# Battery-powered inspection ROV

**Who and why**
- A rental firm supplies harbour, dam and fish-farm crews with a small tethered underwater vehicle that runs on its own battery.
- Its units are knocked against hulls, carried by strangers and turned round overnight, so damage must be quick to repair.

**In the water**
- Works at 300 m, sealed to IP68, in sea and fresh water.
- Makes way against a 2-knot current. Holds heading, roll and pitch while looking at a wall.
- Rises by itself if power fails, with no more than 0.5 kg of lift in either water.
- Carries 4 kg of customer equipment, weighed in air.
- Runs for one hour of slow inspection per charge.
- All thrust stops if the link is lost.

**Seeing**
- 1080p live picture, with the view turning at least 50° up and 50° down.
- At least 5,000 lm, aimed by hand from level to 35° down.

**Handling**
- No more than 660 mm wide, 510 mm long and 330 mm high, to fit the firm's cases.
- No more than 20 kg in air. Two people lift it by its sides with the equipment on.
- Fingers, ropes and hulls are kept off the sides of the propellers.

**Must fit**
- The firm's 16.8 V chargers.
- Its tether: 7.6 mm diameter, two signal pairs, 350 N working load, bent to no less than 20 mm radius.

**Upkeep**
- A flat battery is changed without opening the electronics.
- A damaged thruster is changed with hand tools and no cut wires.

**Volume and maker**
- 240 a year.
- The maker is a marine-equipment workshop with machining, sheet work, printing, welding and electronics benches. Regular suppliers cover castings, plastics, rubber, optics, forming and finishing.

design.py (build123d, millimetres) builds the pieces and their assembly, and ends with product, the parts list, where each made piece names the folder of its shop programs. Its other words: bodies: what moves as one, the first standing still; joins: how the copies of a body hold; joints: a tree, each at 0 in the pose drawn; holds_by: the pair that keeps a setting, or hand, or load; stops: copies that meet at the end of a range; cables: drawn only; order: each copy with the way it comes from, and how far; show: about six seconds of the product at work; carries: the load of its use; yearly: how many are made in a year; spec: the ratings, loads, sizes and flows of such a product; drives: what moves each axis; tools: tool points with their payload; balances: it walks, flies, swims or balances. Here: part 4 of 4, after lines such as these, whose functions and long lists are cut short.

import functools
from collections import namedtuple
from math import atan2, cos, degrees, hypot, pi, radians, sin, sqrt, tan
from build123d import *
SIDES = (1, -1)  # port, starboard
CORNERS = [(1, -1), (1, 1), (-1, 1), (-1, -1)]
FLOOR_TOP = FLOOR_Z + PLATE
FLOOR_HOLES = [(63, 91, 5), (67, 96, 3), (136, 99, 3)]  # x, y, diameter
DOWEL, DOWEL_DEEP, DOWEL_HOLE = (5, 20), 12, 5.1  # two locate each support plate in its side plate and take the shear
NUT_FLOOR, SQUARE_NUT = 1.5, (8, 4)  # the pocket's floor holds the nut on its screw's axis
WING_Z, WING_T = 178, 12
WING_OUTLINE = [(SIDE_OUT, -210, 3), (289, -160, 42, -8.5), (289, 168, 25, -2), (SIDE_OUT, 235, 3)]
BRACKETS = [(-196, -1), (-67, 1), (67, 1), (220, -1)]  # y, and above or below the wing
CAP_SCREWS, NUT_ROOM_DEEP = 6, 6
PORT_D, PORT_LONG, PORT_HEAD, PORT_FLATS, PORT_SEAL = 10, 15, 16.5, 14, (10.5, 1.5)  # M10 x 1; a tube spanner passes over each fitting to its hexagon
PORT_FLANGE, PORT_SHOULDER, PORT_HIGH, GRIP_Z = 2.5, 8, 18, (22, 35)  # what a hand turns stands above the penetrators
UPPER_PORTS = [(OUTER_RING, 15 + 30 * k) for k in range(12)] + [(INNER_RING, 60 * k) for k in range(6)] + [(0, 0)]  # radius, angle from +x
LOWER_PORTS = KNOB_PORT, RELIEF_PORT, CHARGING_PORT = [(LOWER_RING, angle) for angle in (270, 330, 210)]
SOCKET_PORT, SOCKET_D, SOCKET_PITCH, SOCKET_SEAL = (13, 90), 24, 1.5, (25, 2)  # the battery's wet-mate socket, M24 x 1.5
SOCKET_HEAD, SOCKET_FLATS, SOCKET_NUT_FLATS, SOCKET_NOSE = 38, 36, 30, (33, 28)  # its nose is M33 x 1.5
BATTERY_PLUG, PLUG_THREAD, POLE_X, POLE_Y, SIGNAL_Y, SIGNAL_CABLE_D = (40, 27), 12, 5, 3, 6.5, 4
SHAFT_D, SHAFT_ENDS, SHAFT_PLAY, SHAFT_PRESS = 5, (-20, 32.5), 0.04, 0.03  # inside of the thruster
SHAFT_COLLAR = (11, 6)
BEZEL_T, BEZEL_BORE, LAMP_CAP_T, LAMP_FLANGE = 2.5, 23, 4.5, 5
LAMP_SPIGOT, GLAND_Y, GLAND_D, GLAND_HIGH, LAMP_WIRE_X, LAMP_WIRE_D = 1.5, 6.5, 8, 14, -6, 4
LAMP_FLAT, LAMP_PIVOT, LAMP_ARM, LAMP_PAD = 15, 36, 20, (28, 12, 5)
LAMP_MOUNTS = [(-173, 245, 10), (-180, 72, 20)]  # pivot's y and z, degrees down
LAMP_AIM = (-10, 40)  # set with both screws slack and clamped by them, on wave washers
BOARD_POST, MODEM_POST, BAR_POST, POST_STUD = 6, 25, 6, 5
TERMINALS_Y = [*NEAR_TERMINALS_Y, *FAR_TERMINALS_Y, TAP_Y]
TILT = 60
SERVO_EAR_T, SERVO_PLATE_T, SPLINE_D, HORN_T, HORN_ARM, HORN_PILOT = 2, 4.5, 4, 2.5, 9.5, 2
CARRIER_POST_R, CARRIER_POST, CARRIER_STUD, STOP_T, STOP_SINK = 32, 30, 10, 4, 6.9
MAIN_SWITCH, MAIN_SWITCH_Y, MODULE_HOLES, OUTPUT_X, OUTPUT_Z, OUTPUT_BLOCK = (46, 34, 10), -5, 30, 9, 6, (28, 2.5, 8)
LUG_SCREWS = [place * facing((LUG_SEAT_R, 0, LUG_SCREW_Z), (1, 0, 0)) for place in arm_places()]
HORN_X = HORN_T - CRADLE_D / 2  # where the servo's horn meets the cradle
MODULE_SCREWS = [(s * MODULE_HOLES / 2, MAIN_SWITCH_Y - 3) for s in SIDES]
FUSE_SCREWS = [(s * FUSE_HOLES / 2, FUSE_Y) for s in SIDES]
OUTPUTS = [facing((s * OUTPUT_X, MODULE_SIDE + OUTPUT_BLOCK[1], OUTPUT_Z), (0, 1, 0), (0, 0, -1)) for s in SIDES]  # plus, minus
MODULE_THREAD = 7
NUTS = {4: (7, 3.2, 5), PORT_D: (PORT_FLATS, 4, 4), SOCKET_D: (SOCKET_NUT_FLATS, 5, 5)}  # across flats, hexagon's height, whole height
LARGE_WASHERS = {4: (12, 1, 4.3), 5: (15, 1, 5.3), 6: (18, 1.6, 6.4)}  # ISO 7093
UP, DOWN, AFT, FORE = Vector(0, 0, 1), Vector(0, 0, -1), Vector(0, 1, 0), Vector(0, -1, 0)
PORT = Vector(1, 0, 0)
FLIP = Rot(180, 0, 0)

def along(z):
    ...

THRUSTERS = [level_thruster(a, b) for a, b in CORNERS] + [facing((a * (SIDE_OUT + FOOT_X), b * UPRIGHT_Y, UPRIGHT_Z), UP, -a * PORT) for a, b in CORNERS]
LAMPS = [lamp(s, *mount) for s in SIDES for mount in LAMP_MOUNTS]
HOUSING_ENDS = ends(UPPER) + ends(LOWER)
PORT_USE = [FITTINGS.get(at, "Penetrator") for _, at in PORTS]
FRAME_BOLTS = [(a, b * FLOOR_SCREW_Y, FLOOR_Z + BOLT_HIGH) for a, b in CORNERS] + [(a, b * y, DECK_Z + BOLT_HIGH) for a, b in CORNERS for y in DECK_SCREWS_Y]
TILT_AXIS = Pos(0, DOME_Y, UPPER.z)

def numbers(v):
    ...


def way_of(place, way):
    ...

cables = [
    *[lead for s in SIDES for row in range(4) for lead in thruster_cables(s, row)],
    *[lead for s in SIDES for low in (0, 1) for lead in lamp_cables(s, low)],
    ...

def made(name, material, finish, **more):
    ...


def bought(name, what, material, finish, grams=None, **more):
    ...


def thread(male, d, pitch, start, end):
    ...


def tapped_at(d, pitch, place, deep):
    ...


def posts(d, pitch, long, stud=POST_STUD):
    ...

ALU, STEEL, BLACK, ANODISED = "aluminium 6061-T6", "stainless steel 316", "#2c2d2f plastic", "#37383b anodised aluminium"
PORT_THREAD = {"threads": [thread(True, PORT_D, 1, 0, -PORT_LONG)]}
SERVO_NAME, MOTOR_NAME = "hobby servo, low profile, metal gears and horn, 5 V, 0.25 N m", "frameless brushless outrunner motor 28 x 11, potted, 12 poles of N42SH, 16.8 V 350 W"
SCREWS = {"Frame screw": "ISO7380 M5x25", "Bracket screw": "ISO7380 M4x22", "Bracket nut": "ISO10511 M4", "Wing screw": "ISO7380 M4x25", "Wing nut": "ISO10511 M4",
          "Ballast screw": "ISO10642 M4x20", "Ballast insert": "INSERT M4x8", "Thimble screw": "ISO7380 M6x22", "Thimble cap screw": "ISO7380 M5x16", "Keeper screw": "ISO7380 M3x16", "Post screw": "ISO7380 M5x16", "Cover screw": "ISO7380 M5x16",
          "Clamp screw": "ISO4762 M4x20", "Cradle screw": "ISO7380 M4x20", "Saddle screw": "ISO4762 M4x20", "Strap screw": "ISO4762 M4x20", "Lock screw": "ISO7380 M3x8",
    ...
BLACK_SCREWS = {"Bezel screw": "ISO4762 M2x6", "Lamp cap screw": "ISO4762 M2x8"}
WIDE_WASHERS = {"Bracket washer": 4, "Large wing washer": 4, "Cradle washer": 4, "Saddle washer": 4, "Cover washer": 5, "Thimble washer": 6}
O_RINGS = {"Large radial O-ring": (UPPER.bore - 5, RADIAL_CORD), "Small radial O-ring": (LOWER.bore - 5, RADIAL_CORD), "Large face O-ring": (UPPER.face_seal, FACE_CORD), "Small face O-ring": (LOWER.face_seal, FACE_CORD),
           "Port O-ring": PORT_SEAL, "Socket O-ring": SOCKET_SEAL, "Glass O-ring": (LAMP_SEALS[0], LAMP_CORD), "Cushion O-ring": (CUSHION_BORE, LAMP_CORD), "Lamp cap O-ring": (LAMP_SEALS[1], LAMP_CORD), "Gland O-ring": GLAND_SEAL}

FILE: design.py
pieces = {name: entry for part in [
    *[made(name, "HDPE", BLACK) for name in ("Side plate", "Bottom plate", "Support plate", "Mirrored support plate", "Guard wing")],
    made("Cover", "foam", "#f2de2a paint"),  # rigid PVC foam of 0.3 g/cm3, 2 kg, under a polyurea skin that takes the paint
    made("Cover collar", ALU, "#d9a21e anodised aluminium"),
    *[made(name, ALU, ANODISED) for name in ("Wing bracket", "Tether thimble", "Thimble cap", "Cover post", "Tube cradle", "Tube clamp", "Battery saddle", "Battery strap", "Electronics tube", "Battery tube",
                                             "Dome flange", "Electronics flange", "Battery flange", "Electronics cap", "Battery front cap", "Battery rear cap", "Rotor base")],
    *[made(name, ALU, "#55575b anodised aluminium") for name in ("Dome ring", "Lamp body", "Lamp bezel", "Lamp cap")],
    *[made(name, STEEL, "stainless steel") for name in ("Ballast", "Rotor shaft")],
    *[made(name, "PC", "#1c1c1e plastic") for name in ("Duct", "Stator base", "Nose cone")],
    *[made(name, "PC", "#13728c plastic") for name in ("Right propeller", "Left propeller")],
    made("Lamp pad", "acetal (POM)", BLACK), made("Power bar", "brass C360", "tin"), made("Control board", "FR4", "green plastic"),
    *[made(name, ALU, "aluminium") for name in ("Tray", "Rear bulkhead", "Switch carrier")],
    *[made(name, "PA12", "#4a4b4d plastic") for name in ("Front bulkhead", "Camera cradle", "Pack stop")],
    *[bought(name, what, STEEL, "stainless steel") for name, what in SCREWS.items()],
    *[bought(name, what, STEEL, "blackened steel") for name, what in BLACK_SCREWS.items()],
    *[bought(name, f"large washer ISO7093 M{d}, {LARGE_WASHERS[d][0]} x {LARGE_WASHERS[d][1]}", STEEL, "stainless steel") for name, d in WIDE_WASHERS.items()],
    bought("Frame dowel", "knurled dowel pin 5 x 20 for plastics, knurled over 12 of its length", STEEL, "stainless steel", 3.1),
    bought("Frame nut", "square nut DIN 557 M5", STEEL, "stainless steel", 1.3, threads=[thread(False, 5, 0.8, 0, SQUARE_NUT[1])]),
    *[bought(name, f"ORING {bore}x{cord}", "rubber NBR", "black rubber") for name, (bore, cord) in O_RINGS.items()],
    bought("Stator potting", "epoxy potting resin", "epoxy", "black plastic", 13),
    *[bought(name, "cable tie 2.5 x 100, nylon, 80 N", "pa66", "black plastic", 0.3, flexible=True) for name in ("Cable tie", "Lamp cable tie")],
    bought("Dome", "optical dome port, 96 x 5, flanged, 300 m", "acrylic", "clear", 95),
    bought("Tube liner", "self-adhesive rubber strip 15 x 1, 170 long", "rubber EPDM", "black rubber"),
    bought("Battery liner", "self-adhesive rubber strip 15 x 1, 135 long", "rubber EPDM", "black rubber"),
    bought("Penetrator", "potted cable penetrator M10 x 1, 300 m", ALU, ANODISED, 11, **PORT_THREAD),
    bought("Vent plug", "vent and vacuum test plug M10 x 1", ALU, "#1d9ab5 anodised aluminium", 13, **PORT_THREAD),
    bought("Relief valve", "pressure relief valve M10 x 1, opens at 0.7 bar, bore 6, with a vacuum test port, 300 m", ALU, "#1d9ab5 anodised aluminium", 10, **PORT_THREAD),
    bought("Blank plug", "blank penetrator M10 x 1", ALU, ANODISED, 7, **PORT_THREAD),
    bought("Depth sensor", "depth sensor 30 bar, I2C, 3.3 V, M10 x 1", ALU, "#b02a22 anodised aluminium", 9, **PORT_THREAD),
    bought("Tether socket", "subsea bulkhead socket, 4 pins, M10 x 1", STEEL, "stainless steel", 38, **PORT_THREAD),
    bought("Charging socket", "subsea charging socket with cap, 2 pins, 16.8 V 10 A, M10 x 1", STEEL, "stainless steel", 30, **PORT_THREAD),
    bought("Start knob", "sealed rotary bulkhead switch, 24 V 5 A, M10 x 1", ALU, "#b02a22 anodised aluminium", 18, **PORT_THREAD),
    bought("Port nut", "penetrator nut M10 x 1, 14 across flats", ALU, ANODISED, 1, threads=[thread(False, PORT_D, 1, 0, NUTS[PORT_D][2])]),
    bought("Battery socket", "wet-mate bulkhead socket M24 x 1.5, two contacts of 8 for 200 A and two of 2 for 5 A, with tails, 300 m", ALU, ANODISED, 90,
           threads=[thread(True, SOCKET_D, SOCKET_PITCH, 0, -PORT_LONG), thread(True, SOCKET_NOSE[0], SOCKET_PITCH, SOCKET_NOSE[1], PORT_SHOULDER)]),
    bought("Battery plug", "keyed wet-mate plug with locking sleeve M33 x 1.5, moulded onto its leads, 200 A, 300 m", "polyurethane", "#b02a22 plastic", 50,
           threads=[thread(False, SOCKET_NOSE[0], SOCKET_PITCH, 0, PLUG_THREAD)]),
    bought("Socket nut", "bulkhead nut M24 x 1.5, 30 across flats", ALU, ANODISED, 4.4, threads=[thread(False, SOCKET_D, SOCKET_PITCH, 0, NUTS[SOCKET_D][2])]),
    bought("Lamp gland", "potted cable penetrator M8 x 1, 300 m", ALU, "#1d9ab5 anodised aluminium", 5, threads=[thread(True, GLAND_D, 1, 0, -LAMP_CAP_T - LAMP_SPIGOT)]),
    bought("Bush", "flanged plain bush 5 x 7 x 5, flange 11, plastic", "acetal (POM) with solid lubricant", "dark grey plastic", 0.22),
    bought("Stator", MOTOR_NAME, "steel and copper in epoxy", "dark green plastic", 52),
    bought("Magnet ring", MOTOR_NAME, "coated steel and neodymium", "dark grey paint", 35),
    bought("Shaft collar", "shaft collar 5 x 11 x 6, M3", STEEL, "stainless steel", 3.4,
           threads=[{"male": False, "d": 3, "pitch": 0.5, "from": [-SHAFT_COLLAR[0] / 2, 0, SHAFT_COLLAR[1] / 2], "to": [-SHAFT_D / 2, 0, SHAFT_COLLAR[1] / 2]}]),
    bought("Lamp glass", "toughened glass disc 28 x 4", "glass", "clear", 6),
    bought("LED", "LED lamp module on a metal core, white, 12 V 14 W, 1500 lm", "aluminium", "white plastic", 2),
    bought("Reflector", "LED reflector 21", "PC", "chrome", 0.3),
    bought("Lamp driver", "dimmable LED driver 12 to 28 V, 1.2 A, with thermal cut-back", "FR4", "green plastic", 2),
    bought("Carrier standoff", "hexagon standoff M3 x 30, male-female, stud 10", "brass", "brass", 6.5, threads=posts(3, 0.5, CARRIER_POST, CARRIER_STUD)),
    bought("Bar standoff", "hexagon standoff M3 x 6, male-female, nylon", "pa66", "white plastic", 0.2, threads=posts(3, 0.5, BAR_POST)),
    bought("Board standoff", "hexagon standoff M2.5 x 6, male-female", "brass", "brass", 1.1, threads=posts(2.5, 0.45, BOARD_POST)),
    bought("Modem standoff", "hexagon standoff M2.5 x 25, male-female", "brass", "brass", 4.3, threads=posts(2.5, 0.45, MODEM_POST)),
    bought("Ring terminal", "crimp ring terminal M3, 1.5 to 2.5 mm2", "copper", "tin", 0.8),
    bought("Feed terminal", "crimp ring terminal M4, 10 mm2, with a sleeved barrel", "copper", "tin", 2.5),
    bought("Speed controller", "brushless speed controller, reversible, 7 to 26 V, 30 A, with its own current limit and a heat spreader in its back", "FR4 and aluminium", "#1f5fb0 plastic", 16),
    bought("Phase socket", "keyed three-pole motor socket for a board, pins of 3.5, 40 A", "brass in PA6", "orange plastic", 3),
    bought("Phase plug", "keyed three-pole motor plug, clip-in crimp contacts of 3.5, 40 A", "brass in PA6", "orange plastic", 4),
    bought("Current sensor", "Hall current sensor 200 A, 5 V, 0.5 V at no current", "PA6", "#1f5fb0 plastic", 9),
    bought("Lead fuse", "in-line holder with a blade fuse 10 A 32 V", "PA6", "black plastic", 4),
    bought("Leak probe", "leak sensor probe, sponge tip, 3.3 V", "FR4", "#1f5fb0 plastic", 1),
    bought("Probe grommet", "rubber grommet for a hole of 4 in a plate of 5, bore 1.6", "rubber EPDM", "black rubber", 0.1),
    bought("Compass", "three-axis magnetometer module, I2C, 3.3 V", "FR4", "green plastic", 1),
    bought("Computer", "single-board video computer 85 x 56, 5 V 6 W", "FR4", "green plastic", 52),
    bought("Tether modem", "two-wire Ethernet modem board 65 x 56, 7 to 28 V 2.5 W", "FR4", "#1f5fb0 plastic", 32),
    bought("Camera", "low-light camera module 1080p, USB, 5 V 1 W", "FR4", "#3b3c3f plastic", 14),
    bought("Servo case", SERVO_NAME, "pa6, glass-filled", "#1a1ad0 plastic", 11),
    bought("Servo output", SERVO_NAME, ALU, "aluminium", 0.8, threads=[{"male": False, "d": 2, "pitch": 0.4, "from": [HORN_X, 0, HORN_ARM], "to": [HORN_X - HORN_T, 0, HORN_ARM]}]),
    bought("Battery", "lithium-ion battery pack 4S6P, 14.8 V 18 Ah, with protection board and thermistor", "lithium cells in heat-shrink", "#1f5fb0 plastic", 1150),
    bought("Battery pad", "self-adhesive foam ring 73 x 54 x 6", "foam", "dark grey rubber", 1),
    bought("Main switch", "solid-state battery switch 26 V 200 A, 0.25 milliohm, trips at 120 A, aluminium base, with a polarised inlet, fuse seats and a charging diode", "potted module", "black plastic", 58,
           threads=[*[tapped_at(3, 0.5, Pos(x, y) * FLIP, MODULE_THREAD) for x, y in MODULE_SCREWS],
                    *[tapped_at(4, 0.7, place, MODULE_THREAD - 1) for place in OUTPUTS],
                    *[tapped_at(5, 0.8, Pos(x, y, MAIN_SWITCH[2]), MODULE_THREAD) for x, y in FUSE_SCREWS]]),
    bought("Main fuse", "bolt-down fuse MIDI 100 A 32 V", "copper", "tin", 4),
    bought("Charging fuse", "blade fuse mini 15 A 32 V", "PA6", "blue plastic", 0.6),
    bought("Pack plug", "polarised two-pole battery plug, right-angle, contacts of 8, 200 A", "copper in PA6", "orange plastic", 16),
] for name, entry in part.items()}

# ---------------------------------------------------------------- order of assembly


def named(name, k=0, count=1):
    """The copies of a piece that belong to unit k, which has count of them."""
    return [f"{name}-{k * count + i + 1}" for i in range(count)]


def put(names, way, travel):
    return {"put": list(names), "from": numbers(way), "travel": travel}


def propeller(k):
    return named(("Right propeller", "Left propeller")[k % 2], k // 2)


def thruster_steps(k):
    tail, place = way_of(THRUSTERS[k], UP), THRUSTERS[k]
    foot, bushes = way_of(place, PORT), named("Bush", k, 2)
    return [{"group": f"rotor {k + 1}", "steps": [{"put": named("Rotor base", k)}, put(named("Rotor shaft", k), tail, 52), put(named("Shaft clip", k), way_of(place, FORE), 10),
                                                   put(named("Magnet ring", k), -tail, 45), put(propeller(k), tail, 30), put(named("Propeller screw", k, 2), tail, 12)]},
            {"group": f"duct {k + 1}", "steps": [{"put": named("Duct", k)}, put(named("Foot insert", k, 4), foot, 8)]},
            {"group": f"thruster {k + 1}", "steps": [
                {"put": named("Stator base", k)}, put(bushes[:1], tail, 8), put(bushes[1:], -tail, 8), put(named("Stator", k), tail, 20),
                {"put": named("Stator potting", k), "in_place": "poured"}, put([f"@rotor {k + 1}"], tail, 42),
                put(named("Shaft collar", k), -tail, 10), put(named("Collar screw", k), -foot, 8), put([f"@duct {k + 1}"], tail, 32),
                *[put([name], way_of(place * spot, UP), 14) for name, spot in zip(named("Duct screw", k, 4), LUG_SCREWS)],
                put(named("Nose cone", k), -tail, 12), put(named("Nose screw", k, 2), -tail, 42)]}]


def lamp_steps(k):
    """The gland is screwed into the cap first; its cores are then plugged into the driver, and the cap goes on without turning."""
    beam = way_of(LAMPS[k], UP)
    return [{"group": f"lamp cap {k + 1}", "steps": [{"put": named("Lamp cap", k)}, put(named("Gland O-ring", k), -beam, 5), put(named("Lamp gland", k), -beam, 10)]},
            {"group": f"lamp {k + 1}", "steps": [
                {"put": named("Lamp body", k)}, put(named("LED", k), beam, 14), put(named("Reflector", k), beam, 12), put(named("Glass O-ring", k), beam, 8), put(named("Lamp glass", k), beam, 8),
                put(named("Cushion O-ring", k), beam, 5), put(named("Lamp bezel", k), beam, 6), put(named("Bezel screw", k, 4), beam, 10), put(named("Lamp driver", k), -beam, 12),
                put(named("Lamp cap O-ring", k), -beam, 5), put([f"@lamp cap {k + 1}"], -beam, 6), put(named("Lamp cap screw", k, 4), -beam, 12)]}]


def cap_steps(group, name, first, count, *more):
    fittings = [f"{use}-{PORT_USE[:i + 1].count(use)}" for i, use in enumerate(PORT_USE)][first:first + count]
    span = lambda piece: [f"{piece}-{i + 1}" for i in range(first, first + count)]
    return {"group": group, "steps": [{"put": named(name)}, put(span("Port O-ring"), AFT, 5), put(fittings, AFT, 22), put(span("Port nut"), FORE, 14), *more]}


def flange_steps(group, name, size, k):
    out = (FORE, AFT)[k]
    rings = named(f"{size} radial O-ring", k, 2)
    return {"group": group, "steps": [{"put": [name]}, put(rings[:1], -out, 18), put(rings[1:], -out, 12), put(named(f"{size} face O-ring", k), out, 5)]}


def lock_steps(k):
    return [put([name], way_of(HOUSING_ENDS[k], s * PORT), 12) for name, s in zip(named("Lock screw", k, 2), SIDES)]


def lined(group, name, liner_name, way):
    return {"group": group, "steps": [{"put": name}, put(liner_name, way, 60)]}


def side_steps(i, s):
    """What hangs on a side plate's outside. An upper lamp's cable is threaded through the plate with its penetrator."""
    out = s * PORT
    under, above = ([len(BRACKETS) * i + k for k, (_, up) in enumerate(BRACKETS) if up == way] for way in (-1, 1))
    pick = lambda name, *ks: [f"{name}-{k + 1}" for k in ks]
    bolted = lambda ks: [put(pick("Bracket screw", *ks), out, 25), put(pick("Bracket washer", *ks), -out, 10), put(pick("Bracket nut", *ks), -out, 14)]
    steps = []
    for k in (4 + 2 * i, 5 + 2 * i):
        steps += [put([f"@thruster {k + 1}"], out, 20), put(named("Foot washer", k, 4), -out, 5), put(named("Foot screw", k, 4), -out, 18)]
    steps += [put(pick("Wing bracket", *under), out, 20), *bolted(under), put(named("Guard wing", i), UP, 100), put(pick("Wing bracket", *above), UP, 20), *bolted(above),
              put(named("Wing washer", i, 2), UP, 5), put(pick("Wing screw", *under, *above), UP, 25), put(named("Large wing washer", i, 2), DOWN, 10), put(pick("Wing nut", *under, *above), DOWN, 14)]
    for k in (2 * i, 2 * i + 1):
        steps += [put(named("Lamp pad", k), out, 10), put([f"@lamp {k + 1}"], out, 20), put(named("Lamp washer", k, 2), -out, 5), put(named("Lamp screw", k, 2), -out, 30)]
    return steps


def frame_screws(s):
    return put([f"Frame screw-{k + 1}" for k, bolt in enumerate(FRAME_BOLTS) if bolt[0] == s], s * PORT, 30)


def deck_steps(i):
    """The front or the rear pair of support plates, joined by their cradle before the thrusters cover its screws."""
    corners = [k for k, (_, b) in enumerate(CORNERS) if (b > 0) == i]
    steps = [{"put": [f"@clamp {2 * i + 1}"]}]
    for k in corners:
        steps += [put([DECK_PLATES[k]], DOWN, 10), put(named("Cradle washer", k), DOWN, 5), put(named("Cradle screw", k), DOWN, 24), put(named("Frame nut", k + 2, 2), UP, 12),
                  put(named("Frame dowel", k, 2), CORNERS[k][0] * PORT, 15), put(named("Cover post", k), UP, 10), put(named("Post screw", k), DOWN, 24)]
    if i:
        steps += [put(named("Tether thimble"), UP, 10), put(named("Thimble washer", 0, 2), DOWN, 5), put(named("Thimble screw", 0, 2), DOWN, 26)]
    for k in corners:
        steps += [put([f"@thruster {k + 1}"], DOWN, 10), put(named("Foot washer", k, 4), UP, 5), put(named("Foot screw", k, 4), UP, 18)]
    return {"group": f"deck {i + 1}", "steps": steps}


DECK_PLATES = ["Mirrored support plate-1", "Support plate-1", "Mirrored support plate-2", "Support plate-2"]
LUGS = 2 * len(TERMINALS_Y)


# The frame screws take 0.6 N m, which is 15 MPa under their nuts; those on large washers take 1 N m. Tray, rear bulkhead, switch and carrier are bedded in thermal paste.
# To change the pack, pull the battery's plug, undo two lock screws, lever the rear flange out at its notches, and pull the pack's plug.
# To change a thruster, draw the tube off, pull its phase plug, push the three contacts out of it, and undo its penetrator's nut; no wire is cut.
order = [
    *[step for k in range(8) for step in thruster_steps(k)], *[step for k in range(4) for step in lamp_steps(k)],
    *[lined(f"clamp {k + 1}", named(("Tube cradle", "Tube clamp")[k % 2], k // 2), named("Tube liner", k), (UP, DOWN)[k % 2]) for k in range(4)], deck_steps(0), deck_steps(1),
    *[lined(f"battery clamp {k + 1}", named(("Battery saddle", "Battery strap")[k % 2], k // 2), named("Battery liner", k), (UP, DOWN)[k % 2]) for k in range(4)],
    flange_steps("battery front flange", "Battery flange-1", "Small", 0), flange_steps("battery rear flange", "Battery flange-2", "Small", 1),
    cap_steps("battery cap", "Battery rear cap", len(UPPER_PORTS), len(LOWER_PORTS), put(named("Socket O-ring"), AFT, 5), put(named("Battery socket"), AFT, 22), put(named("Socket nut"), FORE, 14)),
    {"group": "switch", "steps": [
        {"put": named("Switch carrier")}, put(named("Probe grommet"), FORE, 8), put(named("Main switch") + named("Leak probe", 1), FORE, 10), put(named("Module screw", 0, 2), AFT, 14),
        put(named("Main fuse") + named("Charging fuse"), FORE, 12), put(named("Fuse washer", 0, 2), FORE, 5), put(named("Fuse screw", 0, 2), FORE, 12)]},
    {"group": "battery end", "steps": [
        {"put": ["@battery rear flange"]}, put(["@battery cap"], AFT, 20), put(named("Lower cap screw", 1, CAP_SCREWS), AFT, 18), put(["@switch"], FORE, 10),
        put(named("Feed terminal", 1, 2), FORE, 30), put(named("Feed washer", 1, 2), UP, 5), put(named("Feed screw", 1, 2), UP, 12),
        put(named("Carrier standoff", 0, 3), FORE, 14), put(named("Pack stop"), FORE, 10), put(named("Stop screw", 0, 3), FORE, 12), put(named("Pack plug"), FORE, 36)]},
    {"group": "pack", "steps": [{"put": named("Battery")}, put(named("Battery pad"), FORE, 10), put(named("Battery pad", 1), AFT, 10)]},
    {"group": "battery housing", "steps": [
        {"put": named("Battery tube")}, put(["@battery front flange"], FORE, 35), *lock_steps(2), put(named("Battery front cap"), FORE, 10), put(named("Lower cap screw", 0, CAP_SCREWS), FORE, 18),
        put(["@pack"], AFT, 225), put(["@battery end"], AFT, 75), *lock_steps(3)]},
    {"put": named("Bottom plate")}, put(named("Frame nut", 0, 4), UP, 12), put(named("Ballast insert", 0, 8), DOWN, 12), put(named("Ballast", 0, 4), DOWN, 15), put(named("Ballast screw", 0, 8), DOWN, 24),
    put(["@battery clamp 1"], UP, 20), put(["@battery clamp 3"], UP, 20), put(named("Saddle washer", 0, 4), DOWN, 15), put(named("Saddle screw", 0, 4), DOWN, 24),
    put(["@battery housing"], UP, 60), put(["@battery clamp 2"], UP, 55), put(["@battery clamp 4"], UP, 55), put(named("Strap screw", 0, 4), UP, 24),
    put(named("Side plate"), PORT, 30), *[{"put": [f"@deck {i + 1}"], "path": [numbers(-PORT * (DOWEL[1] - DOWEL_DEEP + 0.5)), numbers(UP * 220)]} for i in range(2)], frame_screws(1),
    put(named("Side plate", 1), -PORT, 30), frame_screws(-1), *side_steps(0, 1), *side_steps(1, -1),
    {"group": "camera", "steps": [{"put": named("Camera cradle")}, put(named("Camera"), AFT, 25), put(named("Camera screw", 0, 4), AFT, 10)]},
    *[{"group": f"controller {k + 1}", "steps": [{"put": named("Speed controller", k)}, put(named("Phase socket", k), DOWN, 5)]} for k in range(8)],
    {"group": "tray", "steps": [
        {"put": named("Tray")}, put(named("Bar standoff", 0, 4), DOWN, 10), put(named("Power bar", 0, 2), DOWN, 10), put(named("Bar screw", 0, 4), DOWN, 14),
        put(named("Ring terminal", 0, LUGS), DOWN, 10), put(named("Terminal washer", 0, LUGS), DOWN, 8), put(named("Terminal screw", 0, LUGS), DOWN, 12),
        *[put([f"@controller {k + 1}"], DOWN, 20) for k in range(8)], put(named("Current sensor") + named("Lead fuse"), DOWN, 20),
        put(named("Board standoff", 0, 8), UP, 10), put(named("Control board") + named("Computer"), UP, 10), put(named("Modem standoff", 0, 4), UP, 20), put(named("Tether modem"), UP, 10),
        put(named("Board screw", 0, 8), UP, 10), put(named("Front bulkhead"), FORE, 25), put(named("Tray screw", 0, 2), UP, 16), put(named("Compass"), PORT, 10),
        put(["@camera"], FORE, 35), put(named("Servo case") + named("Servo output"), -PORT, 20), put(named("Servo screw", 0, 2), -PORT, 14), put(named("Horn screw"), PORT, 8), put(named("Pivot pin"), PORT, 12)]},
    flange_steps("front flange", "Dome flange-1", "Large", 0), flange_steps("rear flange", "Electronics flange-1", "Large", 1),
    # From here the cap and its housing stand on a rest 160 above the cradles, which the thrusters' and lamps' cables reach while they are untied.
    # The penetrators go into the cap with bare contacts on their cores; these are led through the flange, clipped into their plugs and plugged in before the tube goes on.
    cap_steps("rear cap", "Electronics cap", 0, len(UPPER_PORTS)),
    {"group": "electronics housing", "steps": [
        {"put": ["@rear flange"]}, put(named("Rear bulkhead"), FORE, 10), put(named("Bulkhead screw", 0, 4), FORE, 24), put(named("Leak probe"), FORE, 10),
        put(["@tray"], FORE, 20), put(named("Ledge screw", 0, 2), UP, 16), put(["@rear cap"], AFT, 20), put(named("Upper cap screw", 1, CAP_SCREWS), AFT, 20),
        put(named("Feed terminal", 0, 2), DOWN, 10), put(named("Feed washer", 0, 2), DOWN, 8), put(named("Feed screw", 0, 2), DOWN, 12), put(named("Phase plug", 0, 8), DOWN, 12),
        put(named("Electronics tube"), FORE, 330), *lock_steps(1), put(["@front flange"], FORE, 55), *lock_steps(0),
        put(named("Dome"), FORE, 25), put(named("Dome ring"), FORE, 58), put(named("Upper cap screw", 0, CAP_SCREWS), FORE, 20)]},
    put(["@electronics housing"], UP, 160), put(["@clamp 2"], UP, 70), put(["@clamp 4"], UP, 70), put(named("Clamp screw", 0, 4), UP, 24), put(named("Battery plug"), AFT, 24),
    {"put": named("Cable tie", 0, 4) + named("Lamp cable tie", 0, 4), "in_place": "tied"},
    put(named("Thimble cap"), UP, 10), put(named("Thimble cap screw", 0, 2) + named("Keeper screw", 0, 3), UP, 20),  # over the tether, which is laid in with a slack tail to its socket
    put(named("Cover"), UP, 110), put(named("Cover collar", 0, 4), UP, 10), put(named("Cover washer", 0, 4), UP, 5), put(named("Cover screw", 0, 4), UP, 20),
]

# ---------------------------------------------------------------- product

THRUSTER_JOINTS = [f"{('level', 'upright')[k // 4]} thruster {('front', 'rear')[b > 0]} {('starboard', 'port')[a > 0]}" for k, (a, b) in enumerate(CORNERS * 2)]
LAMP_PARTS = {"Lamp body": 1, "Lamp bezel": 1, "Lamp cap": 1, "Lamp glass": 1, "LED": 1, "Reflector": 1, "Lamp driver": 1, "Glass O-ring": 1, "Cushion O-ring": 1, "Lamp cap O-ring": 1,
              "Bezel screw": 4, "Lamp cap screw": 4, "Lamp gland": 1, "Gland O-ring": 1, "Lamp pad": 1, "Lamp screw": 2, "Lamp washer": 2}
ROTOR_PARTS = {"Rotor base": 1, "Rotor shaft": 1, "Shaft clip": 1, "Magnet ring": 1, "Shaft collar": 1, "Collar screw": 1, "Propeller screw": 2}


def body_of(parts, k):
    return [copy for name, count in parts.items() for copy in named(name, k, count)]


def pairs(firsts, seconds, how):
    return [[a, b, how] for a in firsts for b in seconds]


def spin(level, upright):
    """Turns of the four level and the four upright propellers so far, each in its own hand. Positive turns drive the water out past the tail cone."""
    return {name: -360 * turns * (-1) ** k for k, (name, turns) in enumerate(zip(THRUSTER_JOINTS, level + upright))}


# The payload is 4 kg in air. The weights taken off and a block of foam in the cover's pocket trim out up to 2 kg of its weight in water; that block goes with the payload
product = {
    "name": "Eight-thruster inspection ROV, 300 m",
    "yearly": 240,
    "pieces": pieces,
    "bodies": {"frame": named("Bottom plate"),
               **{f"rotor {k + 1}": body_of(ROTOR_PARTS, k) + propeller(k) for k in range(8)},
               **{f"lamp {k + 1}": body_of(LAMP_PARTS, k) for k in range(4)},
               "camera": body_of({"Camera cradle": 1, "Camera": 1, "Camera screw": 4, "Servo output": 1, "Horn screw": 1, "Pivot pin": 1}, 0)},
    "joins": [*[join for k in range(8) for join in (
                  *pairs(named("Foot insert", k, 4), named("Duct", k), "press"),  # knurled and melted in
                  *pairs(named("Bush", k, 2), named("Stator base", k), "press"),  # oversize as sold, and shut in by the rotor and the collar
                  *pairs(named("Stator", k) + named("Stator potting", k), named("Stator base", k), "glue"), *pairs(named("Rotor shaft", k), named("Rotor base", k), "press"),
                  *pairs(named("Magnet ring", k), named("Rotor base", k), "glue"))],
              *[join for k in range(4) for join in (
                  *pairs(named("LED", k) + named("Lamp driver", k), named("Lamp body", k), "glue"),
                  *pairs(named("Frame dowel", k, 2) + named("Cover post", k), [DECK_PLATES[k]], "press"),
                  *pairs(named("Tube liner", k), named(("Tube cradle", "Tube clamp")[k % 2], k // 2), "glue"),
                  *pairs(named("Battery liner", k), named(("Battery saddle", "Battery strap")[k % 2], k // 2), "glue"))],
              *pairs(named("Tube liner", 0, 4), named("Electronics tube"), "clamp"), *pairs(named("Battery liner", 0, 4), named("Battery tube"), "clamp"),
              *[[f"Lamp cable tie-{k + 1}", DECK_PLATES[-(k // 2)], "tie"] for k in range(4)],
              *pairs(named("Ballast insert", 0, 8), named("Bottom plate"), "press"),  # knurled and melted in
              *pairs(named("Speed controller", 0, 8) + named("Current sensor") + named("Lead fuse"), named("Tray"), "glue"),  # on adhesive thermal pads
              *pairs(named("Leak probe"), named("Rear bulkhead"), "glue"), *pairs(named("Leak probe", 1), named("Switch carrier"), "glue"), *pairs(named("Compass"), named("Front bulkhead"), "glue"),
              *pairs(named("Pack plug") + named("Charging fuse"), named("Main switch"), "press"),  # on spring contacts
              *[join for k in range(8) for join in (*pairs(named("Phase socket", k), named("Speed controller", k), "solder"), *pairs(named("Phase plug", k), named("Phase socket", k), "press"))],
              *pairs(named("Battery pad", 0, 2), named("Battery"), "glue"),
              *pairs(named("Pivot pin"), named("Camera cradle"), "glue")],
    "joints": [*[{"name": name, "type": "hinge", "on": "frame", "moves": f"rotor {k + 1}", "at": numbers(place.position), "axis": numbers(way_of(place, UP))}
                 for k, (name, place) in enumerate(zip(THRUSTER_JOINTS, THRUSTERS))],
               {"name": "camera tilt", "type": "hinge", "on": "frame", "moves": "camera", "at": numbers(TILT_AXIS.position), "axis": [1, 0, 0], "range": [-TILT, TILT]},
               *[{"name": f"lamp {k + 1} aim", "type": "hinge", "on": "frame", "moves": f"lamp {k + 1}", "at": numbers((place * along(-LAMP_PIVOT)).position), "axis": [1, 0, 0],
                  "range": [end - LAMP_MOUNTS[k % 2][2] for end in LAMP_AIM], "holds_by": named("Lamp pad", k) + named("Side plate", k // 2)} for k, place in enumerate(LAMPS)]],
    "stops": [{"joint": f"lamp {k + 1} aim", "at": end - LAMP_MOUNTS[k % 2][2], "between": named("Lamp screw", k, 2)[1:] + named("Side plate", k // 2)} for k in range(4) for end in LAMP_AIM],
    "drives": [*[{"joint": name, "by": named("Stator", k) + named("Magnet ring", k), "rated": 0.5, "peak": 0.8, "speed": 22800} for k, name in enumerate(THRUSTER_JOINTS)],
               {"joint": "camera tilt", "by": named("Servo case") + named("Servo output"), "rated": 0.08, "peak": 0.25, "speed": 400}],
    "tools": [{"on": "Bottom plate-1", "at": [FLOOR_HOLES[0][0], -FLOOR_HOLES[0][1], FLOOR_TOP], "payload_kg": 4}],  # on the spare holes of the front arm
    "balances": True,
    "cables": cables,
    "order": order,
    "show": [{"move": spin([0, 0, 0, 0], [3, 3, 3, 3]), "seconds": 1.2, "steady": True},  # dive
             {"light": True, "seconds": 0.4},
             {"move": {**spin([-3, 3, 3, -3], [4, 4, 4, 4]), "camera tilt": TILT}, "seconds": 1.5},  # ahead, looking at the bed
             {"move": {**spin([-5, 5, 1, -1], [5, 5, 5, 5]), "camera tilt": -TILT}, "seconds": 1.7},  # turn, looking up at a hull
             {"move": {**spin([-5, 5, 1, -1], [2, 2, 2, 2]), "camera tilt": 0}, "seconds": 1.2}],  # rise
    "carries": [{"on": ["Bottom plate-1"], "newtons": 40}],
    "spec": {"size": [595, 460, None], "grams": 15000, "volts": 16.8, "ip": 68,  # the housings and lamps hold 30 bar from outside; all else floods
             "loads": [{"on": "Tether thimble-1", "newtons": 350, "way": numbers(AFT)},  # the tether's working load
                       {"on": "Guard wing-1", "newtons": 150, "way": numbers(UP), "at": [WING_OUTLINE[1][0], 0, WING_Z]},  # carried by both wings with its payload, and half as much again
                       {"on": "Duct-5", "newtons": 64, "way": numbers(DOWN)}]},  # full thrust, diving
}
